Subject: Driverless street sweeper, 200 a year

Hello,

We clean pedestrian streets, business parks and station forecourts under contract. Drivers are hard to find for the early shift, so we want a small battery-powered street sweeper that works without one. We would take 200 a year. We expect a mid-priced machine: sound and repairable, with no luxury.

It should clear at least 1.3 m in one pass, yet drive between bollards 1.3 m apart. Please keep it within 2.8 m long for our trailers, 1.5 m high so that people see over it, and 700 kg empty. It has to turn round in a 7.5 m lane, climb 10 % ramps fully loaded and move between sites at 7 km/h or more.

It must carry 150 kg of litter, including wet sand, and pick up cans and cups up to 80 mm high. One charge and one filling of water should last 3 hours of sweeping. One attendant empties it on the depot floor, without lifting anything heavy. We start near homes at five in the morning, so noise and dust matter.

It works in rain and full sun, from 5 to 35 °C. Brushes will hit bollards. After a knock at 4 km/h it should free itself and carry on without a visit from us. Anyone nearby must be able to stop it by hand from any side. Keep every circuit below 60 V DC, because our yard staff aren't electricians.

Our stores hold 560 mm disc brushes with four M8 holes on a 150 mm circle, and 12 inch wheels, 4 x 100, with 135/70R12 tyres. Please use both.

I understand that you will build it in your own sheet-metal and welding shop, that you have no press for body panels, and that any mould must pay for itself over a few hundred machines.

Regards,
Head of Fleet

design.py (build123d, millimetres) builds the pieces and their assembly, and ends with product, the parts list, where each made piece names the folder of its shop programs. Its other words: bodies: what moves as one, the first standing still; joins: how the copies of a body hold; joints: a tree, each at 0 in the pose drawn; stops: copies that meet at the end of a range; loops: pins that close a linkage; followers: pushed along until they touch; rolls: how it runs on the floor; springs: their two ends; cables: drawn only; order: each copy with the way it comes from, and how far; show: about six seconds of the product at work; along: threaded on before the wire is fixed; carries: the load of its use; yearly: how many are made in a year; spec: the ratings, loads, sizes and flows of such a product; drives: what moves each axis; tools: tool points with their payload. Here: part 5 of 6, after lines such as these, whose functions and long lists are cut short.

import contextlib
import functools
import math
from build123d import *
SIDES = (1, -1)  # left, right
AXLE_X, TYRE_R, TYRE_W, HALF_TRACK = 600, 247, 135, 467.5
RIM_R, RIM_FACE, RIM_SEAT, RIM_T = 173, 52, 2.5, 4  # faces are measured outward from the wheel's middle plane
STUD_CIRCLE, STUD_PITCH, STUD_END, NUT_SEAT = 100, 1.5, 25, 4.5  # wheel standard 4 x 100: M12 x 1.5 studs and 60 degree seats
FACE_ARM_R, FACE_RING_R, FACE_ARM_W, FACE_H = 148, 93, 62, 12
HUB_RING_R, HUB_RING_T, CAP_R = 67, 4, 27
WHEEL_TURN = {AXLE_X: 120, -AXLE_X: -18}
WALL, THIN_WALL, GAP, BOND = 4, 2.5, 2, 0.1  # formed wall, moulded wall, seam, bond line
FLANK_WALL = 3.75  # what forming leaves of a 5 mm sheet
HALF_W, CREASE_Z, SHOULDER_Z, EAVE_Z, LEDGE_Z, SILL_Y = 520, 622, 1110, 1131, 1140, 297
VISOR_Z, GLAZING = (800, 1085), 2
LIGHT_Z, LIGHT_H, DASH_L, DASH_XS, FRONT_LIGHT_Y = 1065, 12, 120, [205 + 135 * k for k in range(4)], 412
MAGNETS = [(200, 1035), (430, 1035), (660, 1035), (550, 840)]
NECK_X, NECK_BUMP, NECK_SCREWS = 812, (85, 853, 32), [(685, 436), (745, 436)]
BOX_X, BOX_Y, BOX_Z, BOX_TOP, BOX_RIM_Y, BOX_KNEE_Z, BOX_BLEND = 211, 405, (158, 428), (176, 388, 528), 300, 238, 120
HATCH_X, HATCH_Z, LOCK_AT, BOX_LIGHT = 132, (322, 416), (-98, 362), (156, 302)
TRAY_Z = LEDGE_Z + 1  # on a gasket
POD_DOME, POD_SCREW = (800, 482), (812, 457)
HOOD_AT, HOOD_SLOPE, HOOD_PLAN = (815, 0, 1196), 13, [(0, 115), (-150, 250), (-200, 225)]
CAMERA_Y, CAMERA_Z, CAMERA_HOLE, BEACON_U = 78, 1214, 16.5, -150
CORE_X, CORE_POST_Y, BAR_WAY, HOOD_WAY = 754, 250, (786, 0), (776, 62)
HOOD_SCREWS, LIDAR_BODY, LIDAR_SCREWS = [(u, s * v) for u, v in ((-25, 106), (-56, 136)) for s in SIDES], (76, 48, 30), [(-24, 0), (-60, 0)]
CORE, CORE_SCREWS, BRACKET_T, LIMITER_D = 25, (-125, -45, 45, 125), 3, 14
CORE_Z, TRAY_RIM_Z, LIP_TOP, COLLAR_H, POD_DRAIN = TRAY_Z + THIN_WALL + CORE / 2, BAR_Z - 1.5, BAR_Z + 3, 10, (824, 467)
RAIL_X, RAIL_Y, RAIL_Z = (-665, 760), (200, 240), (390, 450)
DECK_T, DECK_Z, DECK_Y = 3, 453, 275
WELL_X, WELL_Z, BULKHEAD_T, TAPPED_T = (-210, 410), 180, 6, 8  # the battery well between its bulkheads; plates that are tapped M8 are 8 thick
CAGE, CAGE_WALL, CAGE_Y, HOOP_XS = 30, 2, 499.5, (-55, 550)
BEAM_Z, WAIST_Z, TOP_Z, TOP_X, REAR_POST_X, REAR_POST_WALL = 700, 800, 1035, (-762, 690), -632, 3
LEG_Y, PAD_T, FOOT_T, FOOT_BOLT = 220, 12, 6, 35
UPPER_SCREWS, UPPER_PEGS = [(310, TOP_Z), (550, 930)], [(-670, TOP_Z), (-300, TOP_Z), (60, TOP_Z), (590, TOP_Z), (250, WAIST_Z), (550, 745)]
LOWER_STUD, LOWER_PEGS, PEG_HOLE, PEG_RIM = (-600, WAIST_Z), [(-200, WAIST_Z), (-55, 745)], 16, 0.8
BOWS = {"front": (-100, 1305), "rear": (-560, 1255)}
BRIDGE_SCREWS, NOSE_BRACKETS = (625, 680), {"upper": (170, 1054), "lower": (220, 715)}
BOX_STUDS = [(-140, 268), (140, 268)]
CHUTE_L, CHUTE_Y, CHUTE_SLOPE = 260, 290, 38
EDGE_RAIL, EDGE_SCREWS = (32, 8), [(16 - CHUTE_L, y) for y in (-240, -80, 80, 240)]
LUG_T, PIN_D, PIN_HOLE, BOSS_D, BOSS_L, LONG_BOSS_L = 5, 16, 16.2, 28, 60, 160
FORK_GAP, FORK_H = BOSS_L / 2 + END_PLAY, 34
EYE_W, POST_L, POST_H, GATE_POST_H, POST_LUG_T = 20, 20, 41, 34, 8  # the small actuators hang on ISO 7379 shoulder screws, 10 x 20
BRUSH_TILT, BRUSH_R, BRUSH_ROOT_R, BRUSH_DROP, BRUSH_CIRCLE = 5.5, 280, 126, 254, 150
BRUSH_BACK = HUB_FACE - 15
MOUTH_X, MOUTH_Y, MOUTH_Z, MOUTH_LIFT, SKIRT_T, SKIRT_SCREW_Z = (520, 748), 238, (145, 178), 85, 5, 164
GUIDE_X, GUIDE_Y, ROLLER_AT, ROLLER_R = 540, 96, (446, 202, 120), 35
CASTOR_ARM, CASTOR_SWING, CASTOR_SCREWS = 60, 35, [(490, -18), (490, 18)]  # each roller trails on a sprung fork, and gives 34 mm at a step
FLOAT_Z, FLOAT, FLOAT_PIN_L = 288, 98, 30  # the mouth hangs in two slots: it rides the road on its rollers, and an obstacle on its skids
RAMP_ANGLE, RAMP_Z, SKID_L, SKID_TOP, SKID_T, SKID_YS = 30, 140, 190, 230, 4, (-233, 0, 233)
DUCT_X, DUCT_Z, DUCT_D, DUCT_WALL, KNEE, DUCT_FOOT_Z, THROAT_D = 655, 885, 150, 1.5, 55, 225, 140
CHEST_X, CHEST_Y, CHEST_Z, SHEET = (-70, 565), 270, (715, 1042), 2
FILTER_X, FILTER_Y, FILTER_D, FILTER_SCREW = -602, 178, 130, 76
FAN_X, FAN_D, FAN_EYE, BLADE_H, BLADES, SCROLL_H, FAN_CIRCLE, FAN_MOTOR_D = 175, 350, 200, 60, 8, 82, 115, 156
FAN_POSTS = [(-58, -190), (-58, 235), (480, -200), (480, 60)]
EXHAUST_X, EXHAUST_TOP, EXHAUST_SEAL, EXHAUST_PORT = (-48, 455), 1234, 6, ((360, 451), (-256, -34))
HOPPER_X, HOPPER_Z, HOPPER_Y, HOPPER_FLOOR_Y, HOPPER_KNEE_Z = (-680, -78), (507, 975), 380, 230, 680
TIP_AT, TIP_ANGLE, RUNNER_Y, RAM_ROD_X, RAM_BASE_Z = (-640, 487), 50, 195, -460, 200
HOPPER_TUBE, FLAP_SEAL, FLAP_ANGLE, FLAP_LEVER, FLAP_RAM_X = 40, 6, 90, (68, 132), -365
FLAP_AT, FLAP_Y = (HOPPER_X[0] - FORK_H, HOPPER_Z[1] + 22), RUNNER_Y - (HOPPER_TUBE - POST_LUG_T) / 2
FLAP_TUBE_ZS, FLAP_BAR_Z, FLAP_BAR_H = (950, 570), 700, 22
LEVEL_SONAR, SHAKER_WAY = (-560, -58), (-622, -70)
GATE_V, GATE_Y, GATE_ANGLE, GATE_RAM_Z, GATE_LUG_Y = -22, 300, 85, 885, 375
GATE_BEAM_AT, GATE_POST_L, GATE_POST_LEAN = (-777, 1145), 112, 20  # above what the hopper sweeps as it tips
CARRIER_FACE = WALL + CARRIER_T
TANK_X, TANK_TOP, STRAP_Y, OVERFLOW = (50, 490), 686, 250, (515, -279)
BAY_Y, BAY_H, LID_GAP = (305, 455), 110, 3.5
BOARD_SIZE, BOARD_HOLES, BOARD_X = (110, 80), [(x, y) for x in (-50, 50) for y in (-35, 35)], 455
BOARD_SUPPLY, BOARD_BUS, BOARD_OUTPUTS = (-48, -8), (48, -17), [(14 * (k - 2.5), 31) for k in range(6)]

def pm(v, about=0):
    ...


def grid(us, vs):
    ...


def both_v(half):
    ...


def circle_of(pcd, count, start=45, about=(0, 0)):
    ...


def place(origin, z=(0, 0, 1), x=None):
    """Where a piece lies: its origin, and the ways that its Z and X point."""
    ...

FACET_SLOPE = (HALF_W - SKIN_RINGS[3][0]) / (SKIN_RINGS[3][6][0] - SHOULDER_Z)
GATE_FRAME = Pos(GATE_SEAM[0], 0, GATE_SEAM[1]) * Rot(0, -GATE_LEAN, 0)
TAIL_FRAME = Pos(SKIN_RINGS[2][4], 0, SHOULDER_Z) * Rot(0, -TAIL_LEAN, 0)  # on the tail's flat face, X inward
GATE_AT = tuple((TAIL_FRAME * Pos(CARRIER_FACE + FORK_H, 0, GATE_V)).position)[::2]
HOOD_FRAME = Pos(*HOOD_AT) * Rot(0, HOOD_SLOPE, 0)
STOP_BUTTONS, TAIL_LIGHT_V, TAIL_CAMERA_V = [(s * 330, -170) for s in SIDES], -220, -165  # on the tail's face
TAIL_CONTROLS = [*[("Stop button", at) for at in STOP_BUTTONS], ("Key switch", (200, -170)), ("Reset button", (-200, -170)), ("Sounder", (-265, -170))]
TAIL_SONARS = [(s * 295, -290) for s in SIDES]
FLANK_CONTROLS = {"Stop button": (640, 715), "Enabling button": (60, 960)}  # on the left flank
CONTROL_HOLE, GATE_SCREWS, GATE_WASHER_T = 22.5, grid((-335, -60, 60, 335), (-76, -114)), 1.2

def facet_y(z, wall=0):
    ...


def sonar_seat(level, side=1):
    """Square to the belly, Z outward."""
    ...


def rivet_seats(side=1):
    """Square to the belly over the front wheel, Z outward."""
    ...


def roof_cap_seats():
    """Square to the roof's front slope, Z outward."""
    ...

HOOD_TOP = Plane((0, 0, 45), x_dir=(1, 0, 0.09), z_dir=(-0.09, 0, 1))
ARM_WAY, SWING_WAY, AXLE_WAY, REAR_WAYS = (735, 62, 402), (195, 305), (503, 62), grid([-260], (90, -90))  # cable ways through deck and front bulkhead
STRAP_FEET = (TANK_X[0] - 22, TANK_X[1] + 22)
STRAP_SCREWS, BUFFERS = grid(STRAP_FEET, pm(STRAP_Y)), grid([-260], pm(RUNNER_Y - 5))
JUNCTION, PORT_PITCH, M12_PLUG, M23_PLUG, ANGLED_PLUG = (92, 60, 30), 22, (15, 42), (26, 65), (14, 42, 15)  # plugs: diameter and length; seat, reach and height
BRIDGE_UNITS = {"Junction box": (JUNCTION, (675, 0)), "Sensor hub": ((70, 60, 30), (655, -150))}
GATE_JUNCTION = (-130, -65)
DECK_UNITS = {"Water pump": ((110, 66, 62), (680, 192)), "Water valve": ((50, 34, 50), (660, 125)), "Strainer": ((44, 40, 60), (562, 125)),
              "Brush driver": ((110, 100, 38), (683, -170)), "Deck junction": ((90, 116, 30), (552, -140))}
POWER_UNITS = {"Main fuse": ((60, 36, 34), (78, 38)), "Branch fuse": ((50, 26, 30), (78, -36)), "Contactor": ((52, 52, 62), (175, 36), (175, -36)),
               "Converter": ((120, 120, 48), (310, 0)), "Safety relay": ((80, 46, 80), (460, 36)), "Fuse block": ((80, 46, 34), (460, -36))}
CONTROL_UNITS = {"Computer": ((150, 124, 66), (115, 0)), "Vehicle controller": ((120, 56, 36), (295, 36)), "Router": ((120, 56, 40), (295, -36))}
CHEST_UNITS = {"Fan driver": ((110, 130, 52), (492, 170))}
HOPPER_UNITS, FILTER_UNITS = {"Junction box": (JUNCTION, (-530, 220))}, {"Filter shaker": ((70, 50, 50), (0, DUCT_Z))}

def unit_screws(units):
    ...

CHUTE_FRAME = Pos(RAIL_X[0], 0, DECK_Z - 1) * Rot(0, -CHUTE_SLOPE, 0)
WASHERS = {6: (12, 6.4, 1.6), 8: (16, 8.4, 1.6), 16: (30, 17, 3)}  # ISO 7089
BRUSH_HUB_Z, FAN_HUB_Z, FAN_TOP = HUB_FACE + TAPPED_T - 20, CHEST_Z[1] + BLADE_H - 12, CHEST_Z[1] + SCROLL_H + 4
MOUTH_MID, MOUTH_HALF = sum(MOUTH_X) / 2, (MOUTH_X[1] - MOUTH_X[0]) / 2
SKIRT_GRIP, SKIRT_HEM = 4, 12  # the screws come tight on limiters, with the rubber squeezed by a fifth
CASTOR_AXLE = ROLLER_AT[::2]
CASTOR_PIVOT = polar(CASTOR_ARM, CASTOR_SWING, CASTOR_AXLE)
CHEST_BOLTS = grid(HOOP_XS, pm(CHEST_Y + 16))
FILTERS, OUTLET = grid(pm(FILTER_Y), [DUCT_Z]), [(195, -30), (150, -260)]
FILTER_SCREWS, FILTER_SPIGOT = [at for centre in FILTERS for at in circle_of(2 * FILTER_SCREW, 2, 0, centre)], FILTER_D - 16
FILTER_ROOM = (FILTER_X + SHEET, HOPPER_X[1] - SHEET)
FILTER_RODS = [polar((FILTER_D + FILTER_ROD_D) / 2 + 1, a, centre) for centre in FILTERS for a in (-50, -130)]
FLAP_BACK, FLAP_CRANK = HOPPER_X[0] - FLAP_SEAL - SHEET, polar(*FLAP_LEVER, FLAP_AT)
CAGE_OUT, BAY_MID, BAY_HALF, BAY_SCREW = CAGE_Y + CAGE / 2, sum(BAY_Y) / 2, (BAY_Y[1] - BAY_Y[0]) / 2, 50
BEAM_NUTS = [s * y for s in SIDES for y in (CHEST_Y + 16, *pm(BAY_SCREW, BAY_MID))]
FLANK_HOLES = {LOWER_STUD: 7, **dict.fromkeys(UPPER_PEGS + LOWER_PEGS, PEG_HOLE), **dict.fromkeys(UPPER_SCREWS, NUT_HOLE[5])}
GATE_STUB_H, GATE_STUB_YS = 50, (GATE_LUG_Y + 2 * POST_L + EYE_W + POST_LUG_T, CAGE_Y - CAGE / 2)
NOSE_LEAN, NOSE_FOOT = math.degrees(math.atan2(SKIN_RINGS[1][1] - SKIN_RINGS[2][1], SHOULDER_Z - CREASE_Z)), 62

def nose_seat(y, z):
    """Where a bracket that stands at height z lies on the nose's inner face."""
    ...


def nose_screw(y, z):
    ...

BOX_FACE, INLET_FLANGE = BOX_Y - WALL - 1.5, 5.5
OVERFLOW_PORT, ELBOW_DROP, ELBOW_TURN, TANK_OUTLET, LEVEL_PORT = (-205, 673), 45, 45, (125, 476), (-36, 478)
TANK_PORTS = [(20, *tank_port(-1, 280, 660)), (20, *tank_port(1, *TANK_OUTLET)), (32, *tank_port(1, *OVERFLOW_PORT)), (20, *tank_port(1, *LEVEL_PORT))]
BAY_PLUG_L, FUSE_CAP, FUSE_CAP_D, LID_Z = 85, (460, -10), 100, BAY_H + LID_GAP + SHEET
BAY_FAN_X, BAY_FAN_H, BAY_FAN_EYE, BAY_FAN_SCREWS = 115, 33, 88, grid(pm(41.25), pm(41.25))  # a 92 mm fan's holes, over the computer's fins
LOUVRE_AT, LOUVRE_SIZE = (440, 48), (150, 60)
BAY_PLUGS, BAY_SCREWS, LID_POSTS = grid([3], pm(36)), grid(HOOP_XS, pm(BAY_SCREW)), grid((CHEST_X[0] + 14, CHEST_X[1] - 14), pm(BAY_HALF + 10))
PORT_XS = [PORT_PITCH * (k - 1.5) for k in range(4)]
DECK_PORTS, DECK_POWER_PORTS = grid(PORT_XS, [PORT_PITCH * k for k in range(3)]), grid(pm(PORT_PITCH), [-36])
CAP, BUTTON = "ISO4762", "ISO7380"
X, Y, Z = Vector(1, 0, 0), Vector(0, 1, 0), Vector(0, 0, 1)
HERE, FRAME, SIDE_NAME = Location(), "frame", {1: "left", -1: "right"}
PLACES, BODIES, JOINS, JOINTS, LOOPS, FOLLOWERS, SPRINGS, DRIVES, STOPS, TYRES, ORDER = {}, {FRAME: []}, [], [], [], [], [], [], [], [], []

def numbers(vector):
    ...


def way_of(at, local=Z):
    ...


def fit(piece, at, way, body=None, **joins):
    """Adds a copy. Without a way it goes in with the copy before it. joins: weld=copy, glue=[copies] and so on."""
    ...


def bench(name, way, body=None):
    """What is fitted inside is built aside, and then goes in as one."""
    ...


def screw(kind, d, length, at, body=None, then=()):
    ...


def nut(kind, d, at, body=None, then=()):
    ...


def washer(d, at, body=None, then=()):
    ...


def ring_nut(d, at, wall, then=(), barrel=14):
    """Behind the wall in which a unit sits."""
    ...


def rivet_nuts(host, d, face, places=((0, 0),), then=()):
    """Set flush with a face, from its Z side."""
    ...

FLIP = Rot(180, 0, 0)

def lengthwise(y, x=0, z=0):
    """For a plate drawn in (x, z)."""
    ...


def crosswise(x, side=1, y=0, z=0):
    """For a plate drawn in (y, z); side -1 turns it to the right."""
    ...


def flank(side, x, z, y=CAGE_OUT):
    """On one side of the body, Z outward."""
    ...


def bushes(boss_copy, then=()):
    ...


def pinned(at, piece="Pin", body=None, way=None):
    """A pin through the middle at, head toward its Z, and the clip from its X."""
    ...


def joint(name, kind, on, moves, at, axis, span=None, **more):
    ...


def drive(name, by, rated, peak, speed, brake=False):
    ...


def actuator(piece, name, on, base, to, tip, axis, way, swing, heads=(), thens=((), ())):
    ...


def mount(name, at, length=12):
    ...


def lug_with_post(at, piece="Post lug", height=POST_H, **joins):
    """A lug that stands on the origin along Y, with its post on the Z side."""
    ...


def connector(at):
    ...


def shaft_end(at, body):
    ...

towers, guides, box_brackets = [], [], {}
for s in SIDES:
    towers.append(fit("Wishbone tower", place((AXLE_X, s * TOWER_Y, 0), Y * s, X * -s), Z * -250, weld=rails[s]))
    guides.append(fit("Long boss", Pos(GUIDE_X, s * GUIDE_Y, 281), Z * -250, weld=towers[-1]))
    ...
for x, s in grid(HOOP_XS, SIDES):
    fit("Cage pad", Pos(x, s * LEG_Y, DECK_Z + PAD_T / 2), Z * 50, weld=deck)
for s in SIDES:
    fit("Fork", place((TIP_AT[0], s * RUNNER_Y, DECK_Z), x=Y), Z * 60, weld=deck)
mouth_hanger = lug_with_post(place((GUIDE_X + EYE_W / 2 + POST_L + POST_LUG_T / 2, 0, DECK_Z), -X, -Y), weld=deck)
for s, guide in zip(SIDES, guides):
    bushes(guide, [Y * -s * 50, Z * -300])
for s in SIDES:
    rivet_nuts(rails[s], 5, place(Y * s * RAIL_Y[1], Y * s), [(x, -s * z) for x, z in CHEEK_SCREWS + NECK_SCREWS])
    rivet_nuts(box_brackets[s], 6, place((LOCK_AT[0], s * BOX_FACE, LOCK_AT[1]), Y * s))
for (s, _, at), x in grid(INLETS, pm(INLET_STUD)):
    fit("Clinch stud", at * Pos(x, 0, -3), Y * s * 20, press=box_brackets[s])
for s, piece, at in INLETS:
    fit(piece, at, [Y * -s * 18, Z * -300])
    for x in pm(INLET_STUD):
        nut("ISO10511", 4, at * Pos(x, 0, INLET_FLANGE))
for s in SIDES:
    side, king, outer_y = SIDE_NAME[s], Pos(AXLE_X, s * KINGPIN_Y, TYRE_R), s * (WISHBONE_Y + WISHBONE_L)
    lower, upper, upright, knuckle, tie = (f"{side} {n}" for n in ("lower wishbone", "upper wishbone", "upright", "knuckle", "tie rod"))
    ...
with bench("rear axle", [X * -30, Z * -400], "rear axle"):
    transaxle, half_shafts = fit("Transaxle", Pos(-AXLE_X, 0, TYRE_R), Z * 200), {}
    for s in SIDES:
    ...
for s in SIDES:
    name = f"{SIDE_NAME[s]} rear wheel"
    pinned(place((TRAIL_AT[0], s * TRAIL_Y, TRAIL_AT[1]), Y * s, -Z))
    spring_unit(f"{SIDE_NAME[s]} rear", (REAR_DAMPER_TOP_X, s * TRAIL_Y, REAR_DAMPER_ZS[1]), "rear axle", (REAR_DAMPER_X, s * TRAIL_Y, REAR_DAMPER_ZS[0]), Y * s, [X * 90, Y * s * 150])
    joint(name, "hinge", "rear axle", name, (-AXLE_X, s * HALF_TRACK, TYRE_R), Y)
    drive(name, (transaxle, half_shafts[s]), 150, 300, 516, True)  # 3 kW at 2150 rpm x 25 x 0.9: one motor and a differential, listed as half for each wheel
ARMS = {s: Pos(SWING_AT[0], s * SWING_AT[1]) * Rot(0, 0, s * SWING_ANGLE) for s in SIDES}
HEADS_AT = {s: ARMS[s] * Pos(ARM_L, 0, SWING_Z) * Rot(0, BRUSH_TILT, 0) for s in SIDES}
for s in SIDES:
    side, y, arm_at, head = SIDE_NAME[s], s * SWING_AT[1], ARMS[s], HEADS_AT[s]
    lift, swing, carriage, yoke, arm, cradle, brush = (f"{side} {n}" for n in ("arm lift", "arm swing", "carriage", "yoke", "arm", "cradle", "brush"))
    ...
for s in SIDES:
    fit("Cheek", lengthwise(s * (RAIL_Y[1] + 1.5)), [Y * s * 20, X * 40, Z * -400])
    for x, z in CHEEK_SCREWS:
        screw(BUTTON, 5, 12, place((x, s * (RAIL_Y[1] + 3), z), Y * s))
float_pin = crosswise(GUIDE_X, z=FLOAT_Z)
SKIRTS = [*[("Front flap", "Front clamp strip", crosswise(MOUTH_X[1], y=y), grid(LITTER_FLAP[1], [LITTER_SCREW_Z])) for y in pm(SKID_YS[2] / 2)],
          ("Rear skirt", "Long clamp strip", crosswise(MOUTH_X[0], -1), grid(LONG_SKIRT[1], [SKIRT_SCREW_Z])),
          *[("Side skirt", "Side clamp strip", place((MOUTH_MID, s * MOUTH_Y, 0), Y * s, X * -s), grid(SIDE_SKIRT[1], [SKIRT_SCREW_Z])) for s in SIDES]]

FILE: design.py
with bench("mouth", Z * -400, "mouth"):
    pan = fit("Mouth pan", Pos(MOUTH_MID, 0), Z * 100)
    fit("Mouth ramp", Pos(MOUTH_X[0] + SHEET, 0, RAMP_Z) * Rot(0, -RAMP_ANGLE, 0) * Pos(0, 0, -SHEET / 2), Z * -60, weld=pan)
    for x in pm(EYE_W / 2 + 2.4, GUIDE_X):
        fit("Float lug", crosswise(x), Z * 60, weld=pan)
    throat = fit("Throat", place((DUCT_X, 0, MOUTH_Z[1]), Y, Z), Z * 100, weld=pan)
    for y in SKID_YS:
        fit("Side skid" if y else "Middle skid", lengthwise(y), Z * 200, weld=pan if y else [pan, throat])
    for s in SIDES:
        foot = fit("Rod foot", Pos(GUIDE_X, s * GUIDE_Y, MOUTH_Z[1] + LUG_T / 2), Z * 100, weld=pan)
        fit("Guide rod", Pos(GUIDE_X, s * GUIDE_Y, MOUTH_Z[1]), Z * 100, weld=foot)
        fit("Roller arm", Pos(0, s * ROLLER_AT[1], MOUTH_Z[1] + LUG_T / 2), Z * 100, weld=pan)
    for rubber, clamp, face, screws in SKIRTS:
        rivet_nuts(pan, 5, face, screws)
        fit(rubber, face * Pos(0, 0, SKIRT_T / 2), Z * -120)
        for at in screws:
            fit("Skirt limiter", face * Pos(*at), way_of(face) * 100)
        fit(clamp, face * Pos(0, 0, SKIRT_GRIP + SHEET / 2), [way_of(face) * 2, Z * -120])
        for at in screws:
            screw(BUTTON, 5, 16, face * Pos(*at, SKIRT_GRIP + SHEET))
    for s in SIDES:
        y, castor, roller = s * ROLLER_AT[1], f"{SIDE_NAME[s]} mouth castor", f"{SIDE_NAME[s]} mouth roller"
        sprung = fit("Castor housing", Pos(0, y), Z * -80), fit("Castor fork", Pos(0, y), None, castor)
        fit("Roller", lengthwise(y, *CASTOR_AXLE), None, roller)
        for u, v in CASTOR_SCREWS:
            screw(CAP, 6, 12, Pos(u, y + v, MOUTH_Z[1] + LUG_T))
        joint(castor, "hinge", "mouth", castor, lengthwise(y, *CASTOR_PIVOT).position, Y, (0, CASTOR_SWING), after={"mouth lift": -MOUTH_LIFT}, holds_by=list(sprung))
        joint(roller, "hinge", castor, roller, lengthwise(y, *CASTOR_AXLE).position, Y)
    drive("mouth lift", actuator("Actuator", "mouth", FRAME, mouth_hanger, "mouth", float_pin.position, X, Z * 200, 1), 1500, 1500, 20, True)
    # On the road the rod runs out 13 mm further and the mouth floats, 85 mm up and 13 down; the loop keeps the pin at the slots' top
    fit("Long shoulder screw", float_pin * Pos(0, 0, FLOAT_PIN_L / 2) * FLIP, X * -65)
    washer(8, float_pin * Pos(0, 0, FLOAT_PIN_L / 2), then=[Y * 150])
    nut("ISO10511", 8, float_pin * Pos(0, 0, FLOAT_PIN_L / 2 + WASHERS[8][2]), then=[Y * 150])
fit("Shoulder screw", place(mouth_hanger + X * EYE_W / 2, -X), X * -35)
joint("mouth lift", "slide", FRAME, "mouth", (GUIDE_X, GUIDE_Y, 281), Z, (-MOUTH_LIFT, 0))

# ---------------------------------------------------------------- 6. water and cage

with bench("water tank", Z * 250):
    tank = fit("Water tank", HERE, Z * 50)
    for piece, turn, (_, at, way) in zip(("Tank fitting", "Tank fitting", "Overflow fitting", "Level switch"), (0, 0, -ELBOW_TURN, 0), TANK_PORTS):
        fit(piece, place(at, way) * Rot(0, 0, turn), Vector(way) * 30, snap=tank)
for s in SIDES:
    fit("Tank strap", Pos(0, s * STRAP_Y), Z * 250)
    for x in STRAP_FEET:
        screw(CAP, 6, 16, Pos(x, s * STRAP_Y, DECK_Z + SHEET))
for name, (_, at) in DECK_UNITS.items():
    mount(name, Pos(*at, DECK_Z))

with bench("cage", Z * 700):
    beams = {x: fit("Cage beam", place((x, 0, BEAM_Z), x=Y), Z * 50) for x in HOOP_XS}
    top_rails, nose_arms, flank_tubes, nose_nut = [], [], {}, nose_screw(*NOSE_BRACKETS["lower"])
    for s in SIDES:
        posts = []
        for x in HOOP_XS:
            leg = fit("Cage leg", place((x, s * LEG_Y, 0), -X, Z), Z * -50, weld=beams[x])
            fit("Cage foot", Pos(x, s * LEG_Y, DECK_Z + PAD_T + FOOT_T / 2), Z * -50, weld=leg)
            posts.append(fit("Cage post", place((x, s * CAGE_Y, 0), -X, Z), Z * 50, weld=beams[x]))
        middle = fit("Waist rail", Pos(0, s * CAGE_Y, WAIST_Z), Y * s * 50, weld=posts)
        waist = fit("Rear waist rail", Pos(0, s * CAGE_Y, WAIST_Z), Y * s * 50, weld=posts[0])
        posts.append(fit("Rear post", place((REAR_POST_X, s * CAGE_Y, 0), -X, Z), Z * 50, weld=waist))
        top_rails.append(fit("Top rail", Pos(0, s * CAGE_Y, TOP_Z), Z * 50, weld=posts))
        for x, z in FLANK_HOLES:
            flank_tubes[s, (x, z)] = top_rails[-1] if z == TOP_Z else posts[HOOP_XS.index(x)] if x in HOOP_XS else middle if x > HOOP_XS[0] else waist
        nose_arms.append(fit("Nose arm", Pos(0, s * nose_nut.Y, BEAM_Z), X * 50, weld=beams[HOOP_XS[1]]))
    stub = fit("Gate stub", place((REAR_POST_X, 0, GATE_RAM_Z), x=-Y), Y * 50, weld=posts[-1])
    stub_end = place((REAR_POST_X, -GATE_STUB_YS[0], GATE_RAM_Z), Y)
    fit("Post", stub_end * Pos(0, 0, POST_LUG_T), Y * 50, weld=fit("Stub cap", stub_end * Pos(0, 0, POST_LUG_T / 2), Y * 50, weld=stub))
    heads = [lengthwise(s * (CAGE_Y - CAGE), GATE_BEAM_AT[0], GATE_BEAM_AT[1] - CAGE / 2) * Rot(0, 0, 90 + GATE_POST_LEAN) for s in SIDES]
    posts = [fit("Gate post", head, Z * 50, weld=rail) for head, rail in zip(heads, top_rails)]
    lintel = fit("Gate beam", place((GATE_BEAM_AT[0], 0, GATE_BEAM_AT[1]), x=Y), Z * 50, weld=posts)
    for copy in [fit("Boss", lengthwise(y, *GATE_AT), Y * 60, weld=fit("Gate arm", lengthwise(y), Z * -50, weld=lintel)) for y in pm(GATE_Y)]:
        bushes(copy)
    for x, beam in beams.items():
        rivet_nuts(beam, 6, Pos(x, 0, CHEST_Z[0]), grid([0], BEAM_NUTS))
    for s, rail, arm in zip(SIDES, top_rails, nose_arms):
        rivet_nuts(rail, 5, Pos(0, s * CAGE_Y, TOP_Z + CAGE / 2), grid(BRIDGE_SCREWS, [0]))
        rivet_nuts(rail, 5, place((0, s * (CAGE_Y - CAGE / 2), TOP_Z), Y * -s), [(x, 0) for x, _ in BOWS.values()])
        rivet_nuts(arm, 5, Pos(nose_nut.X, s * nose_nut.Y, CHEST_Z[0]))
        for x, z in UPPER_SCREWS:
            rivet_nuts(flank_tubes[s, (x, z)], 5, flank(s, x, z))
    peg_grommets = {(s, at): fit("Peg grommet", flank(s, *at), Y * s * 20, snap=flank_tubes[s, at]) for s, at in grid(SIDES, UPPER_PEGS + LOWER_PEGS)}
for x, s in grid(HOOP_XS, SIDES):
    for u in pm(FOOT_BOLT, x):
        screw(CAP, 10, 16, Pos(u, s * LEG_Y, DECK_Z + PAD_T + FOOT_T))

# ---------------------------------------------------------------- 7. chest and duct

with bench("chest", Z * 900):
    floor = fit("Chest floor", Pos(0, 0, CHEST_Z[0] + SHEET / 2), Z * 50)
    hood = fit("Chest hood", HERE, Z * 50, weld=floor)
    back = fit("Chest back", crosswise(CHEST_X[0] + SHEET / 2), X * -50, weld=[floor, hood])
    front = fit("Chest front", crosswise(CHEST_X[1] - SHEET / 2), X * 50, weld=[floor, hood])
    run = fit("Duct run", place((DUCT_X - KNEE, 0, DUCT_Z), Y, -X), X * 720, weld=[back, front])
    knee = fit("Duct knee", place((DUCT_X, 0, DUCT_Z - KNEE), Y, Z - X), X * 150, weld=run)
    riser = fit("Duct riser", place((DUCT_X, 0, DUCT_FOOT_Z), Y, Z), Z * -100, weld=knee)
    for at in FAN_POSTS:
        fit("Pillar", Pos(*at, CHEST_Z[1]), Z * 50, weld=hood)
    fit("Wiper ring", Pos(DUCT_X, 0, DUCT_FOOT_Z), Z * -30, glue=riser)
    rivet_nuts(hood, 4, Pos(0, 0, CHEST_Z[1]), unit_screws(CHEST_UNITS))
    fit("Hopper seal", crosswise(CHEST_X[0], -1), X * -30, glue=back)
for at in CHEST_BOLTS:
    screw(CAP, 6, 16, Pos(*at, CHEST_Z[0] + SHEET))
for name, (_, at) in CHEST_UNITS.items():
    mount(name, Pos(*at, CHEST_Z[1]))

# ---------------------------------------------------------------- 8. power bay on the left, control bay on the right, fan and exhaust above them

for s, piece, units in ((1, "Power bay", POWER_UNITS), (-1, "Control bay", CONTROL_UNITS)):
    at = Pos(0, s * BAY_MID, CHEST_Z[0])
    with bench(piece.lower(), Z * 600):
        trough = fit(piece, at, Z * 50)
        fit("Bay back", at * crosswise(CHEST_X[0] + SHEET / 2), X * -50, weld=trough)
        fit("Bay front", at * crosswise(CHEST_X[1] - SHEET / 2), X * 50, weld=trough)
        for spot in LID_POSTS:
            fit("Post", at * Pos(*spot, BAY_H + LID_GAP - POST_L), Z * 50, weld=trough)
        rivet_nuts(trough, 4, at * Pos(0, 0, SHEET), unit_screws(units), [Z * 110])
        for spot in BAY_PLUGS:
            connector(at * Pos(*spot) * FLIP)
        for name, (_, *places) in units.items():
            for spot in places:
                mount(name, at * Pos(*spot, SHEET))
        if units is CONTROL_UNITS:
            board_at = at * Pos(BOARD_X, 0, SHEET + 10)
            for hole in BOARD_HOLES:
                fit("Board spacer", at * Pos(BOARD_X, 0) * Pos(*hole), Z * -30, press=trough)
            fit("Cleaning board", board_at, Z * 120)
            for hole in BOARD_HOLES:
                screw(CAP, 3, 6, board_at * Pos(*hole, 1.6))
        connector(at * crosswise(CHEST_X[1], z=50))
        fit("Bay louvre", at * flank(s, *LOUVRE_AT, BAY_HALF), Y * s * 30, snap=trough)
    for spot in BAY_SCREWS:
        screw(CAP, 6, 16, at * Pos(*spot, SHEET))
    with bench(f"{piece.lower()} lid", Z * 500):
        lid = fit("Bay lid", at, Z * 50)
        fit("Bay gasket", at * Pos(0, 0, BAY_H + LID_GAP), Z * -50, glue=lid)
        fit("Service cap", at * Pos(*FUSE_CAP, LID_Z), Z * 20, snap=lid)
        seat = at * Pos(BAY_FAN_X, 0, LID_Z)
        rivet_nuts(lid, 4, seat, BAY_FAN_SCREWS)
        fit("Bay fan", seat, Z * 50)
        for spot in BAY_FAN_SCREWS:
            screw(CAP, 4, 45, seat * Pos(*spot, BAY_FAN_H))
    for spot in LID_POSTS:
        screw(BUTTON, 8, 12, at * Pos(*spot, LID_Z))

with bench("fan unit", Z * 200):
    lid = fit("Fan plate", Pos(0, 0, FAN_TOP - 2), Z * 50)
    scroll = fit("Scroll", Pos(FAN_X, 0, CHEST_Z[1]), Z * -50, weld=lid)
    fit("Outlet wall", Pos(FAN_X, 0, CHEST_Z[1]), Z * -90, weld=[lid, scroll])
    tongue, lip = (Vector(FAN_X + x, y, CHEST_Z[1] + SCROLL_H / 2) for x, y in OUTLET)
    fit("Fan guard", place((tongue + lip) / 2, (tongue - lip).cross(Z), tongue - lip), Z * -90, weld=lid)
    motor = fit("Fan motor", Pos(FAN_X, 0, FAN_TOP), Z * 80), fit("Fan shaft", Pos(FAN_X, 0, FAN_TOP), None, "fan")
    for at in circle_of(FAN_CIRCLE, 4, about=(FAN_X, 0)):
        screw(CAP, 8, 16, Pos(*at, FAN_TOP - 4) * FLIP)
    fit("Key", Pos(FAN_X, 0, FAN_HUB_Z), [X * 20, Z * -100], "fan")
    with bench("impeller", Z * -120, "fan"):
        low = CHEST_Z[1] + 3 + SHEET
        disc = fit("Impeller disc", Pos(FAN_X, 0, low + BLADE_H), Z * 50)
        fit("Drive hub", Pos(FAN_X, 0, FAN_HUB_Z), Z * 50, weld=disc)
        vanes = [fit("Impeller vane", Pos(FAN_X, 0, low) * Rot(0, 0, k * 360 / BLADES), Z * -70, weld=disc) for k in range(BLADES)]
        fit("Impeller shroud", Pos(FAN_X, 0, low - SHEET), Z * -50, weld=vanes)
    shaft_end(Pos(FAN_X, 0, FAN_HUB_Z), "fan")
with bench("exhaust box", Z * 250):
    hood = fit("Exhaust hood", HERE, Z * 50)
    fit("Exhaust floor", Pos(0, 0, FAN_TOP), Z * -50, weld=hood)
    for s in SIDES:
        fit("Exhaust lining", Pos(sum(EXHAUST_X) / 2, s * 250, EXHAUST_TOP - SHEET - BOND - 5), [Z * -20, Y * s * 420], glue=hood)
for at in FAN_POSTS:
    screw(CAP, 8, 20, Pos(*at, FAN_TOP + SHEET))
joint("fan", "hinge", FRAME, "fan", (FAN_X, 0, FAN_TOP), Z)
drive("fan", motor, 6, 12, 24000)

# ---------------------------------------------------------------- 9. lower flanks and hopper


def flank_panel(s, level, pegs):
    """The pegs are bonded to it while they stand in a cage's grommets, so that they line up."""
    panel = fit(f"{SIDE_NAME[s].capitalize()} {level} panel", HERE, Y * s * 50)
    for at in pegs:
        fit("Bonding peg", flank(s, *at), Y * -s * 250, glue=panel, snap=peg_grommets[s, at])
    fit("Sonar", sonar_seat(level, s), way_of(sonar_seat(level, s)) * 50, glue=panel)
    return panel


for s in SIDES:
    with bench(f"{SIDE_NAME[s]} lower panel", Y * s * 300):
        panel = flank_panel(s, "lower", LOWER_PEGS)
        fit("Bonding stud", flank(s, *LOWER_STUD), Y * -s * 250, glue=panel)
        fit("Recess plate", lengthwise(s * (HALF_W - FLANK_WALL - BOND - 0.5)), Y * -s * 250, glue=panel)
    nut("ISO10511", 6, flank(s, *LOWER_STUD, CAGE_OUT - CAGE) * FLIP)  # later it is in reach through the open tailgate

tail_face = TAIL_FRAME * crosswise(0)  # Z points inward
gate_lug = tail_face * place((POST_LUG_T / 2 - GATE_LUG_Y, -95, CARRIER_FACE), -X, -Y)
gate_eye = (gate_lug * Pos(0, GATE_POST_H, POST_LUG_T / 2 + POST_L + EYE_W / 2)).position
opener = actuator("Gate actuator", "tailgate", FRAME, (REAR_POST_X, gate_eye.Y, GATE_RAM_Z), "tailgate", gate_eye, -Y, Y * 100, 20, [Y])

RAM_ROD_Z, LINTEL_Z = TIP_AT[1] - HOPPER_TUBE / 2 - FORK_H, HOPPER_Z[1] + HOPPER_TUBE / 2
ram_base, ram_tip = Vector(WELL_X[0] - BULKHEAD_T - FORK_H, 0, RAM_BASE_Z), Vector(RAM_ROD_X, 0, RAM_ROD_Z)
flap_base, flap_tip = Vector(FLAP_RAM_X, 0, LINTEL_Z + HOPPER_TUBE / 2 + FORK_H), lengthwise(0, *FLAP_CRANK).position
for at in BUFFERS:
    fit("Buffer", Pos(*at, DECK_Z), Z * 30)
with bench("hopper", [X * -5, Z * 45, X * -900], "hopper"):
    trough = fit("Hopper trough", HERE, Z * 50)
    front = fit("Hopper front", crosswise(HOPPER_X[1] - SHEET / 2), X * 50, weld=trough)
    wall = fit("Filter wall", crosswise(FILTER_X + SHEET / 2), Z * 200, weld=trough)
    screens = [fit("Filter screen", place((sum(FILTER_ROOM) / 2, 0, 0), x=X * s), Z * 200, weld=[trough, front, wall]) for s in SIDES]
    for y, z in FILTER_RODS:
        fit("Filter rod", crosswise(FILTER_ROOM[0], y=y, z=z), Z * 200, weld=[front, wall])
    baffle = fit("Baffle", HERE, Z * 200, weld=screens)
    top = fit("Hopper top", Pos(0, 0, HOPPER_Z[1] - SHEET / 2), Z * 50, weld=[trough, front, wall, baffle])
    runners = [fit("Hopper runner", Pos(0, y, TIP_AT[1]), Z * -50, weld=trough) for y in pm(RUNNER_Y)]
    beam = fit("Hopper beam", place((RAM_ROD_X, 0, TIP_AT[1]), x=Y), Z * -50, weld=runners)
    fit("Fork", place((RAM_ROD_X, 0, TIP_AT[1] - 20), -Z, Y), Z * -50, weld=beam)
    lintel = fit("Hopper lintel", place((HOPPER_X[0] + HOPPER_TUBE / 2, 0, LINTEL_Z), x=Y), Z * 50, weld=top)
    spine = fit("Hopper beam", Pos(HOPPER_X[0] + HOPPER_TUBE / 2 + RUNNER_Y, 0, LINTEL_Z), Z * 50, weld=[lintel, top])
    fit("Flap anchor", place(flap_base - Z * FORK_H, x=Y), Z * 50, weld=spine)
    for y in pm(FLAP_Y):
        fit("Fork", place((HOPPER_X[0], y, FLAP_AT[1]), -X), X * -50, weld=lintel)
    heels = [fit("Heel boss", lengthwise(y, *TIP_AT), X * -80, weld=runner) for y, runner in zip(pm(RUNNER_Y), runners)]
    for copy in heels:
        bushes(copy)
    rivet_nuts(wall, 4, crosswise(FILTER_X, -1), FILTER_SCREWS + unit_screws(FILTER_UNITS))
    rivet_nuts(top, 4, Pos(0, 0, HOPPER_Z[1]), unit_screws(HOPPER_UNITS))
    for units, face in ((FILTER_UNITS, crosswise(FILTER_X, -1)), (HOPPER_UNITS, Pos(0, 0, HOPPER_Z[1]))):
        for name, (_, at) in units.items():
            mount(name, face * Pos(*at))
    fit("Sonar", Pos(*LEVEL_SONAR, HOPPER_Z[1] - SHEET + 0.3) * FLIP, [Z * -250, X * -200], glue=top)  # it tells that the hopper is full
    fit("Cable gland", Pos(*SHAKER_WAY, HOPPER_Z[1]), Z * 60)
    ring_nut(20, Pos(*SHAKER_WAY, HOPPER_Z[1]), SHEET, [X * -100])
    for y, z in FILTERS:
        fit("Filter", crosswise(FILTER_X, -1, y, z), X * -620)
    for y, z in FILTER_SCREWS:
        screw(CAP, 4, 12, crosswise(FILTER_X - 3, -1, y, z))
    with bench("hopper flap", X * -100, "hopper flap"):
        flap = fit("Hopper flap", crosswise(FLAP_BACK + SHEET / 2), Z * 50)
        bar = fit("Flap bar", Pos(FLAP_BACK, 0, FLAP_BAR_Z), X * -50, weld=flap)
        ribs = [fit("Flap rib", lengthwise(y), X * -60, weld=[flap, bar]) for y in pm(FLAP_Y)]
        tubes = [fit("Hopper beam", place((FLAP_BACK - HOPPER_TUBE / 2, 0, z), x=Y), X * -60, weld=[flap, *ribs]) for z in FLAP_TUBE_ZS]
        for y in pm(FORK_GAP + LUG_T / 2):
            fit("Flap crank", lengthwise(y), X * -60, weld=tubes[0])
        for copy in [fit("Boss", lengthwise(y, *FLAP_AT), Y * 60, weld=rib) for y, rib in zip(pm(FLAP_Y), ribs)]:
            bushes(copy)
        fit("Flap seal", crosswise(HOPPER_X[0] - FLAP_SEAL / 2 + 1), X * 60, glue=flap)
    for s in SIDES:
        pinned(place(lengthwise(s * FLAP_Y, *FLAP_AT).position, Y * s, Z))
    closer = actuator("Flap actuator", "flap", "hopper", flap_base, "hopper flap", flap_tip, Y, Z * 150, 8)
    pinned(place(flap_base, -Y, Z))
    pinned(place(flap_tip, -Y, Z), body="hopper flap")
for s in SIDES:
    pinned(place((TIP_AT[0], s * RUNNER_Y, TIP_AT[1]), Y * -s, -X))
joint("hopper flap", "hinge", "hopper", "hopper flap", lengthwise(FLAP_Y, *FLAP_AT).position, Y, (0, FLAP_ANGLE), after={"tailgate": GATE_ANGLE})
joint("hopper tip", "hinge", FRAME, "hopper", (TIP_AT[0], RUNNER_Y, TIP_AT[1]), -Y, (0, TIP_ANGLE), after={"tailgate": GATE_ANGLE, "hopper flap": FLAP_ANGLE})
# The flap opens before the hopper tips, on 96 mm of the 125 mm stroke. It shuts on the current limit with 15 mm in hand, and holds 6000 N x 51 mm = 305 N m, against 130 N m from a full wet load
drive("hopper flap", closer, 265, 265, 7, True)  # 6000 N on a lever of 44 mm or more
STOPS.append({"joint": "hopper flap", "at": 0, "between": [ribs[0], heels[0]]})
drive("hopper tip", actuator("Tipping actuator", "tipping", FRAME, ram_base, "hopper", ram_tip, -Y, [X * -20, Z * -450], 15), 585, 585, 2.8, True)  # 6000 N on a lever of 98 mm or more
pinned(place(ram_base, -Y, -Z))
pinned(place(ram_tip, -Y, -Z), body="hopper")

# ---------------------------------------------------------------- 10. body panels

BRIDGE_Z = TOP_Z + CAGE / 2
with bench("bridge", Z * 100):
    bridge = fit("Bridge", Pos(0, 0, BRIDGE_Z), Z * 50)
    for y in pm(CORE_POST_Y):
        fit("Bar pillar", Pos(CORE_X, y, BRIDGE_Z + 4), Z * 50, weld=bridge)
    rivet_nuts(bridge, 5, Pos(0, 0, BRIDGE_Z + 4), both_v([tuple(nose_screw(*NOSE_BRACKETS["upper"]))[:2]]))
    for name, (_, at) in BRIDGE_UNITS.items():
        mount(name, Pos(*at, BRIDGE_Z + 4), 8)
for at in grid(BRIDGE_SCREWS, pm(CAGE_Y)):
    screw(BUTTON, 5, 16, Pos(*at, BRIDGE_Z + 4))

with bench("neck", [Z * 60, X * 300]):
    neck = fit("Neck", HERE, Z * 50)
    fit("Radar", place((NECK_BUMP[1] - 3 - BOND, 0, 520), -X), X * -60, glue=neck)
for (x, z), s in grid(NECK_SCREWS, SIDES):
    screw(BUTTON, 5, 12, place((x, s * (RAIL_Y[1] + 3), z), Y * s))

nose_seats = [nose_seat(s * y, z) for (y, z), s in grid(NOSE_BRACKETS.values(), SIDES)]
with bench("nose", X * 700):
    nose = fit("Nose", HERE, X * 50)
    for at in nose_seats:
        fit("Nose bracket", at, X * -250, glue=nose)
    visor = fit("Visor", HERE, X * 250, glue=nose)
    fit("Front light", HERE, X * 100, glue=visor)
    fit("Emblem display", HERE, X * -250, glue=visor)
for at in nose_seats:
    screw(BUTTON, 5, 12, at * Pos(-NOSE_FOOT, 0, 3), then=[Z * 150, X * -150, Y * 3 * at.position.Y])

gate_junction = tail_face * Pos(*GATE_JUNCTION, CARRIER_FACE) * Rot(0, 0, 90)
with bench("tailgate", X * -350, "tailgate"):
    gate = fit("Tailgate", GATE_FRAME, X * -50)
    with bench("gate carrier", X * 300):
        carrier = fit("Gate carrier", tail_face * Pos(0, 0, WALL), X * 50)
        for y in pm(GATE_Y):
            fit("Fork", tail_face * Pos(y, GATE_V, CARRIER_FACE), X * 50, weld=carrier)
        lug_with_post(gate_lug, "Gate lug", GATE_POST_H, weld=carrier)
        mount("Junction box", gate_junction, 8)
    for at in GATE_SCREWS:  # they come tight on limiters, and the skin slides 1.7 mm either way under their washers
        seat = tail_face * Pos(*at) * FLIP
        fit("Skirt limiter", seat * Pos(0, 0, -WALL), way_of(seat) * 20)
        fit("Gate washer", seat, way_of(seat) * 20)
        screw(BUTTON, 5, 12, seat * Pos(0, 0, GATE_WASHER_T))
    fit("Tail light", tail_face * Pos(0, TAIL_LIGHT_V, -BOND) * FLIP, way_of(tail_face) * -60, glue=gate)
    for piece, d, at in (*[(piece, 22, at) for piece, at in TAIL_CONTROLS], ("Camera", 16, (0, TAIL_CAMERA_V))):
        fit(piece, tail_face * Pos(*at) * FLIP, way_of(tail_face) * -60)
        ring_nut(d, tail_face * Pos(*at) * FLIP, WALL, barrel=42)
    for at in TAIL_SONARS:
        fit("Sonar", tail_face * Pos(*at, 0.3) * FLIP, way_of(tail_face) * -60, glue=gate)
for s in SIDES:
    pinned(place((GATE_AT[0], s * GATE_Y, GATE_AT[1]), Y * -s, Z), body="tailgate")
joint("tailgate", "hinge", FRAME, "tailgate", (GATE_AT[0], GATE_Y, GATE_AT[1]), Y, (0, GATE_ANGLE))
fit("Shoulder screw", place(gate_eye + Y * EYE_W / 2, -Y), [Y * -35, X * 12, Y * -8, Z * -30, X * 150, Z * 330], "tailgate")
drive("tailgate", opener, 75, 75, 15, True)  # 1500 N on a lever of 50 mm or more

with bench("roof", Z * 350):
    roof = fit("Roof", HERE, Z * 50)
    for name, (x, _) in BOWS.items():
        fit(f"{name.capitalize()} bow", Pos(x, 0), Z * -250, glue=roof)
    for at in roof_cap_seats():
        fit("Blanking plug", at * Pos(0, 0, BOND), way_of(at) * 20, glue=roof)
for (x, _), s in grid(BOWS.values(), SIDES):
    screw(BUTTON, 5, 12, place((x, s * (CAGE_Y - CAGE / 2 - 3), TOP_Z), Y * -s), then=[Z * -90, Y * s * 200])

# ---------------------------------------------------------------- 11. sensor bar

fit("Bar gasket", Pos(0, 0, LEDGE_Z), Z * 200, glue=roof)
for y in pm(CORE_POST_Y):
    fit("Limiter", Pos(CORE_X, y, LEDGE_Z - WALL), Z * 200)
under_bracket, core_back = HOOD_FRAME * Pos(0, 0, -THIN_WALL - BRACKET_T), crosswise(CORE_X - CORE / 2, -1, z=CORE_Z)
with bench("sensor bar", Z * 200):
    fit("Bar cover", HERE, Z * 50)
    fit("Sensor bracket", HERE, Z * -80)
    fit("Lidar", HOOD_FRAME, Z * 80)
    for at in LIDAR_SCREWS:
        screw(CAP, 4, 12, under_bracket * Pos(*at) * FLIP)
    with bench("lidar hood", Z * 80):
        lidar_hood = fit("Lidar hood", HOOD_FRAME, Z * 50)
        for y in pm(CAMERA_Y):  # a stereo pair
            fit("Camera", crosswise(HOOD_AT[0], y=y, z=CAMERA_Z), X * 40)
            ring_nut(16, crosswise(HOOD_AT[0], y=y, z=CAMERA_Z), THIN_WALL, [Z * -60])
        crown = HOOD_FRAME * HOOD_TOP.location * Pos(BEACON_U, 0, BOND)
        fit("Antenna", crown * Pos(0, 0, 8), Z * 50, glue=fit("Beacon", crown, Z * 50, glue=lidar_hood))
    for at in HOOD_SCREWS:
        screw("TAPPING", 5.5, 25, under_bracket * Pos(*at) * FLIP)
    with bench("bar core", Z * -50):
        core = fit("Bar core", place((CORE_X, 0, CORE_Z), x=Y), Z * 50)
        rivet_nuts(core, 8, Pos(CORE_X, 0, CORE_Z - CORE / 2) * FLIP, grid([0], pm(CORE_POST_Y)))
        rivet_nuts(core, 5, core_back, grid(CORE_SCREWS, [0]))
    for y in CORE_SCREWS:
        screw(BUTTON, 5, 16, core_back * Pos(y, 0, BRACKET_T))
    with bench("bar tray", Z * -60):
        fit("Bar seal", HERE, Z * 50, glue=fit("Bar tray", HERE, Z * 50))
        for at in both_v([POD_DOME]):
            fit("Dome camera", Pos(*at, TRAY_Z) * FLIP, Z * -30)
            ring_nut(20, Pos(*at, TRAY_Z) * FLIP, THIN_WALL)
    for at in both_v([POD_SCREW]):
        screw("TAPPING", 6.3, 45, Pos(*at, TRAY_Z) * FLIP)
for y in pm(CORE_POST_Y):
    screw(CAP, 8, 110, Pos(CORE_X, y, BRIDGE_Z) * FLIP, then=[Z * -40, X * -110, Y * 2 * y])

# ---------------------------------------------------------------- 12. flanks, side boxes, wheels and brushes

for s in SIDES:
    side, out = SIDE_NAME[s], Y * s
    with bench(f"{side} upper panel", out * 300):
        panel, middle = flank_panel(s, "upper", UPPER_PEGS), (FAN_TOP + EXHAUST_TOP) / 2
        for at in UPPER_SCREWS:
            fit("Bonding washer", flank(s, *at), out * -250, glue=panel)
        fit("Exhaust seal", place((sum(EXHAUST_X) / 2, s * facet_y(middle, FLANK_WALL + BOND), middle), (0, -s, -FACET_SLOPE)), out * -200, glue=panel)
        for x in DASH_XS:
            fit("Dash light", flank(s, x, LIGHT_Z, HALF_W + BOND), out * 20, glue=panel)
        for at in rivet_seats(s):
            fit("Panel rivet", at * Pos(0, 0, BOND), way_of(at) * 20, snap=panel)
        for piece, at in FLANK_CONTROLS.items() if s > 0 else ():
            fit(piece, flank(s, *at, HALF_W), out * 60)
            ring_nut(22, flank(s, *at, HALF_W), FLANK_WALL, barrel=42)
    for at in UPPER_SCREWS:  # from outside; the inset hides them
        screw(BUTTON, 5, 12, flank(s, *at, HALF_W - FLANK_WALL - BOND))
    with bench(f"{side} inset", out * 50):
        inset = fit("Side inset", lengthwise(s * (HALF_W + BOND + GLAZING / 2)), out * 50)
        for at in MAGNETS:
            steel = f"Top rail-{1 + (s < 0)}" if at[1] == TOP_Z else f"Cage post-{2 + 2 * (s < 0)}"
            fit("Magnet", flank(s, *at), out * -20, glue=inset, magnet=steel)
    fit("Small grommet", flank(s, 0, BOX_LIGHT[1], BOX_FACE - 3) * FLIP, out * -20, snap=box_brackets[s])
    with bench(f"{side} side box", out * 250):
        box = fit(f"{side.capitalize()} side box", HERE, out * 50)
        for at in BOX_STUDS:
            fit("Short bonding stud", flank(s, *at, BOX_FACE), out * -120, glue=box)
        fit("Box light", flank(s, 0, BOX_LIGHT[1], BOX_Y + BOND), out * 20, glue=box)
    for at in BOX_STUDS:
        nut("ISO10511", 6, flank(s, *at, BOX_FACE - 3) * FLIP)
    fit("Hatch", lengthwise(s * (BOX_FACE + 3)), out * 150)
    fit("Hatch lock", flank(s, *LOCK_AT, BOX_FACE + 6), out * 20)
    for end, x in (("front", AXLE_X), ("rear", -AXLE_X)):
        body, at = f"{side} {end} wheel", place((x, s * HALF_TRACK, TYRE_R), out) * Rot(0, 0, s * WHEEL_TURN[x])
        fit("Rim", at, out * 200, body)
        TYRES.append([body, fit("Tyre", at, None, body)])
        for stud in circle_of(STUD_CIRCLE, 4):
            fit("Wheel nut", at * Pos(*stud, NUT_SEAT), out * 80, body)
        for piece, z in (("Wheel face", 0), ("Hub ring", FACE_H), ("Centre cap", FACE_H + HUB_RING_T)):
            fit(piece, at * Pos(0, 0, RIM_FACE + z), out * 40, body)
    fit("Brush", HEADS_AT[s], [way_of(HEADS_AT[s]) * -40, way_of(ARMS[s], X) * 600], f"{side} brush")
    for at in circle_of(BRUSH_CIRCLE, 4):
        washer(8, HEADS_AT[s] * Pos(*at, BRUSH_BACK) * FLIP, f"{side} brush")
        screw(CAP, 8, 25, HEADS_AT[s] * Pos(*at, BRUSH_BACK - WASHERS[8][2]) * FLIP, f"{side} brush")


# ---------------------------------------------------------------- cables and hoses

CABLES = []
POWER, SIGNAL, WATER = "orange rubber", "black rubber", "blue plastic"


def cable(d, finish, *route):
    """A run through corners, each rounded to five diameters where there is room. The corners after a body's name move with that body."""
    body, corners = FRAME, []
    for entry in route:
        if isinstance(entry, str):
            body = entry
        else:
            corners.append((body, Vector(entry)))
    legs = [b - a for (_, a), (_, b) in zip(corners, corners[1:])]
    tangents = [0, *[math.tan(math.radians(a.get_angle(b)) / 2) for a, b in zip(legs, legs[1:])], 0]
    room = [(leg.length - 1) / max(a + b, 0.01) for leg, a, b in zip(legs, tangents, tangents[1:])]
    setbacks = [0, *[tangent * min(5 * d, a, b) for tangent, a, b in zip(tangents[1:], room, room[1:])], 0]
    through = [[corners[k + end][0], numbers(corners[k + end][1] + leg.normalized() * setbacks[k + end] * way), numbers(leg.normalized())]
               for k, leg in enumerate(legs) for end, way in enumerate(SIDES)]
    CABLES.append({"d": d, "finish": finish, "through": through})


def cores(sizes, step, *route):
    """Single cores, tied side by side a step apart; a thin one is the signal lead."""
    points = [Vector(entry) for entry in route if not isinstance(entry, str)]
    end_ways = {route[0]: (points[1] - points[0]).normalized(), route[-1]: (points[-1] - points[-2]).normalized()}
    for k, d in enumerate(sizes):
        shift = Vector(step) * (k - (len(sizes) - 1) / 2)
        moved = lambda entry, way: Vector(entry) + shift - way * shift.dot(way)
        cable(d, POWER if d > 6 else SIGNAL, *[entry if isinstance(entry, str) else moved(entry, end_ways.get(entry, Vector())) for entry in route])


def jumper(d, finish, a, b, z):
    """From the top of one unit to the top of another."""
    cable(d, finish, a, (*a[:2], z), (*b[:2], z), b)


def on_arm(side, *corners):
    return [(ARMS[side] * Pos(u, side * v, z)).position for u, v, z in corners]


def on_gate(*corners):
    return [(tail_face * Pos(corner)).position for corner in corners]


def gate_port(k, side):
    """Out of the tailgate's junction. Leads to the left keep close to the carrier, clear of the tipped hopper."""
    v = GATE_JUNCTION[1] + PORT_XS[k]
    return port(gate_junction, k, side, 28) if side > 0 else [*port(gate_junction, k, side, 14), *on_gate((-48, v, CARRIER_FACE + 5), (48, v, CARRIER_FACE + 5))]


def to_rear(way, z):
    return [(*REAR_WAYS[way], level) for level in (496, z)]


def down_arm_way(side, lane, level, z):
    """Down through the deck, in one of five places."""
    x, y = ARM_WAY[0] + 6 * level, side * (ARM_WAY[1] + 5.5 * lane)
    return [(x, y, z), (x, y, ARM_WAY[2] - 4 + 4 * level)]


def to_arm(side, lane, level, z):
    """Down through the deck and forward through the bulkhead."""
    top, corner = down_arm_way(side, lane, level, z)
    return [top, corner, (795, *corner[1:])]


def port(junction, k, side, lead=25):
    """Out of one of a junction box's angled plugs."""
    return [(junction * Pos(PORT_XS[k], side * (ANGLED_PLUG[1] + out), JUNCTION[2] + ANGLED_PLUG[2])).position for out in (0, lead)]


def deck_port(k, z, ports=DECK_PORTS, plug=M12_PLUG):
    """Up from one of the deck junction's plugs."""
    size, at = DECK_UNITS["Deck junction"]
    return [(at[0] + ports[k][0], at[1] + ports[k][1], level) for level in (DECK_Z + size[2] + plug[1], z)]


def to_gate(lane):
    """Along the left top rail and the gate beam, then along the tailgate's hinge line, where it twists."""
    (x, z), y = GATE_AT, 440 - lane
    return [(540, y, 1075), (-700, y, 1075), (-755, y, 1158 - lane), (-755, 245 + lane, 1158 - lane), (-758, 235 + lane, 1117),
            (x + 10, 225 + lane, z - lane / 2), "tailgate", (x, 170, z - lane)]


PLUG_Z, FLOOR_Z, FRONT_X, LOOM_Z = 448, CHEST_Z[0] - BAY_PLUG_L, CHEST_X[1] + BAY_PLUG_L, BRIDGE_Z + 22

bridge_junction, hopper_junction = Pos(*BRIDGE_UNITS["Junction box"][1], BRIDGE_Z + 4), Pos(*HOPPER_UNITS["Junction box"][1], HOPPER_Z[1])

# Battery plus by way of the isolator, battery minus, charging lead, battery manager, and the link between the bays
cable(11, POWER, (-13, -157, PLUG_Z), (-13, -157, 495), (4, -286, 495), (56, -286, 362), (56, -346.5, 362))
cable(11, POWER, (14, 412, FLOOR_Z), (14, 412, 605), (30, 290, 495), (22, -286, 495), (80, -286, 362), (80, -346.5, 362))
cable(11, POWER, (-14, 140, PLUG_Z), (-14, 140, 495), (-14, 290, 495), (-2, 408, 605), (-2, 408, FLOOR_Z))
cores((7.5, 7.5), (7.5, 0, 0), (0, -346.5, 362), (0, -286, 362), (-16, -286, 512), (-16, -135, 512), (-16, -135, PLUG_Z))
cable(6, SIGNAL, (-31, -125, PLUG_Z), (-31, -125, 530), (-26, -290, 530), (-8, -344, 590), (-8, -344, FLOOR_Z))
jumper(9, SIGNAL, (17, 344, FLOOR_Z), (17, -344, FLOOR_Z), 595)
# Power bay: plug, fuse, two contactors in series, fuse block; return and traction feed
for a, b in (((-6, 420, 725), (62, 420, 751)), ((94, 418, 751), (163, 416, 779)), ((187, 416, 779), (163, 344, 779)), ((187, 344, 779), (428, 328, 751)),
             ((10, 403, 725), (428, 358, 751))):
    jumper(11, POWER, a, b, 819)
jumper(11, POWER, (3, 334, 725), (428, 343, 751), 807)
# Branch fuse and converter, its 24 V and 12 V to the fuse block; the safety relay's supply and its two coils
for d, a, b in ((8, (100, 405, 751), (62, 344, 747)), (8, (95, 350, 747), (262, 417, 765)), (9, (355, 372, 765), (492, 358, 751)), (8, (355, 327, 765), (492, 328, 751))):
    jumper(d, POWER, a, b, 800)
for a, b in (((475, 360, 751), (475, 416, 797)), ((445, 428, 797), (175, 434, 779)), ((445, 402, 797), (175, 362, 779))):
    jumper(4, SIGNAL, a, b, 811)
cable(10, POWER, (500, 360, 742), (519, 360, 742), (538, 372, 756), (555, 372, 756))
cable(7, SIGNAL, (500, 402, 775), (520, 402, 775), (538, 392, 775), (555, 392, 775))
# Stop circuit, key, reset, sounder and rear sonars: from the safety relay's plug straight to the tailgate's junction; the flank's buttons; the safety edge
cable(8, SIGNAL, (FRONT_X, 394, 774), (680, 394, 774), (680, 440, 900), (560, 440, 950), *to_gate(0), *gate_port(3, -1)[::-1])
for (_, (y, v)), k, side in zip(TAIL_CONTROLS, (1, 1, 0, 0, 3), (-1, 1, -1, 1, 1)):
    cable(5, SIGNAL, "tailgate", *gate_port(k, side), *on_gate((y, v, 64), (y, v, 42)))
for (y, v), side in zip(TAIL_SONARS, (-1, 1)):
    cable(4, SIGNAL, "tailgate", *gate_port(2, side), *on_gate((y, -130, 30), (y, v + 60, 30), (y, v + 30, 52), (y, v, 52), (y, v, 32.3)))
stop, enable = FLANK_CONTROLS.values()
cable(5, SIGNAL, (FRONT_X, 396, 760), (675, 396, 760), (675, 440, stop[1]), *[flank(1, *stop, y).position for y in (450, HALF_W - 42)])
cable(5, SIGNAL, (4, 422, FLOOR_Z), (4, 422, 608), (enable[0], 422, 608), (enable[0], 473, 700), (enable[0], 473, 880), (enable[0], 450, 915),
      *[flank(1, *enable, y).position for y in (450, HALF_W - 42)])
cable(5, SIGNAL, (-14, 344, FLOOR_Z), (-14, 344, 595), (-34, 268, 555), (-34, 268, 466), (-640, 268, 466),
      *[(CHUTE_FRAME * Pos(x, 268, -EDGE_RAIL[1] / 2)).position for x in (-30, EDGE_RAIL[0] - CHUTE_L)])
# Control bay: supplies and buses from the link to computer, router, controller and board, and on to the front plug
for a, b in (((3, -344, 725), (55, -357, 783)), ((175, -403, 783), (250, -416, 757)), ((175, -357, 783), (250, -344, 753)), ((3, -416, 725), (275, -364, 753))):
    jumper(6, SIGNAL, a, b, 808)
cable(6, SIGNAL, (340, -416, 757), (340, -416, 778), (530, -388, 778), (555, -388, 778))
for y, (plug, high) in zip((-344, -360), ((BOARD_SUPPLY, 11.5), (BOARD_BUS, 9))):
    jumper(5, SIGNAL, (340, y, 753), tuple((board_at * Pos(*plug, high)).position), 800)
for k, plug in enumerate(BOARD_OUTPUTS):
    x, y, z = (board_at * Pos(*plug, 11.5)).position
    if k:
        cable(4, SIGNAL, (x, y, z), (x, y, 772 - 3 * k), (535, -392 + 5 * k, 762), (555, -392 + 5 * k, 762))
    else:
        jumper(4, SIGNAL, (x, y, z), (3, -330, 725), 816)  # the shaker's, by way of the link
# The bays' fans, from the fuse block and the vehicle controller
for s, end in ((1, (455, 344, 751)), (-1, (305, -344, 753))):
    cable(3, SIGNAL, (BAY_FAN_X, s * BAY_MID, CHEST_Z[0] + LID_Z), (BAY_FAN_X, s * BAY_MID, 792), (*end[:2], 792), end)
# Traction driver, and its motor with resolver and brake
cores((9, 4, 9), (3.6, -3.6, 3.6), (-4, 352, FLOOR_Z), (-4, 352, 590), (-22, 280, 550), (-22, REAR_WAYS[0][1], 496), *to_rear(0, 385))
cores((9, 9, 9, 6), (0, 15, 0), (-278, 135, 320), (-330, 135, 320), (-420, 135, 260), "rear axle", (-510, 135, 320), (-684, 135, 320))
# The tipping actuator's own feed; the hopper's trunk, along the deck, over the hinge and round the side; its flap actuator, shaker and level sonar
cable(7, POWER, (6, 330, FLOOR_Z), (6, 330, 575), (0, REAR_WAYS[1][1], 496), *to_rear(1, 300), (-312, -70, 226), "tipping actuator case", (-312, -28, 226))
cable(8, POWER, (-9, 334, FLOOR_Z), (-9, 334, 600), (-34, 256, 560), (-34, 256, 466), (-570, 256, 466), (-650, 256, 466), "hopper", (-650, 258, 522), (-640, 388, 676), (-630, 388, 1020),
      *port(hopper_junction, 0, 1, 40)[::-1])
cable(7, POWER, "hopper", *port(hopper_junction, 3, -1), "flap actuator case", (FLAP_RAM_X - 61, 115, 1049), (FLAP_RAM_X - 61, 84, 1049))
for k, (d, at, z) in enumerate(((7, SHAKER_WAY, DUCT_Z), (5, LEVEL_SONAR, HOPPER_Z[1] + 30))):
    x = HOPPER_UNITS["Junction box"][1][0] + PORT_XS[k]
    cable(d, SIGNAL, "hopper", *port(hopper_junction, k, -1), (x, 100, 1095), (*at, 1095), (*at, z), *[(at[0], -35, z)] * (k == 0))
# Fan driver and fan motor
cores((7.5, 4, 7.5), (4, 4, 4), (FRONT_X, 374, 774), (695, 374, 774), (695, 300, 870), (492, 282, 900), (492, 282, 1076), (492, 235, 1076))
cores((7.5, 7.5, 7.5, 4), (0, 16.25, 0), (515, 170, 1094), (515, 170, 1246), (430, 120, 1252), (320, 0, 1283), (230, 0, 1283))
# Deck junction: its trunk, brush driver, steering, mouth actuator and level switch; pump and valve from the board
cable(14, POWER, (FRONT_X, 380, 753), (700, 380, 753), (700, 380, 620), (545, 130, 620), *deck_port(0, 620, DECK_POWER_PORTS, M23_PLUG)[::-1])
cable(9, POWER, *deck_port(1, 585, DECK_POWER_PORTS, M23_PLUG), (650, -176, 585), (650, -176, 491))
cable(8, POWER, *deck_port(1, 556), (507, -57, 556), (507, -57, 395), (455, -62, 395), (455, -34, 395))
cable(5, SIGNAL, *deck_port(5, 546), (507, 58, 546), (507, 58, 436), (496, 42, 396), "mouth actuator case", (523, 38, 396))
cable(4, SIGNAL, *deck_port(4, 560), (541, LEVEL_PORT[0], 560), (541, *LEVEL_PORT), (510, *LEVEL_PORT))
for y, z, end in ((-386, 640, (660, 125, 503)), (-376, 650, (705, 192, 514))):
    cable(5, SIGNAL, (FRONT_X, y, 750), (675, y, 750), (675, y, z), (568, -110, z), (568, 110, z), (*end[:2], z), end)
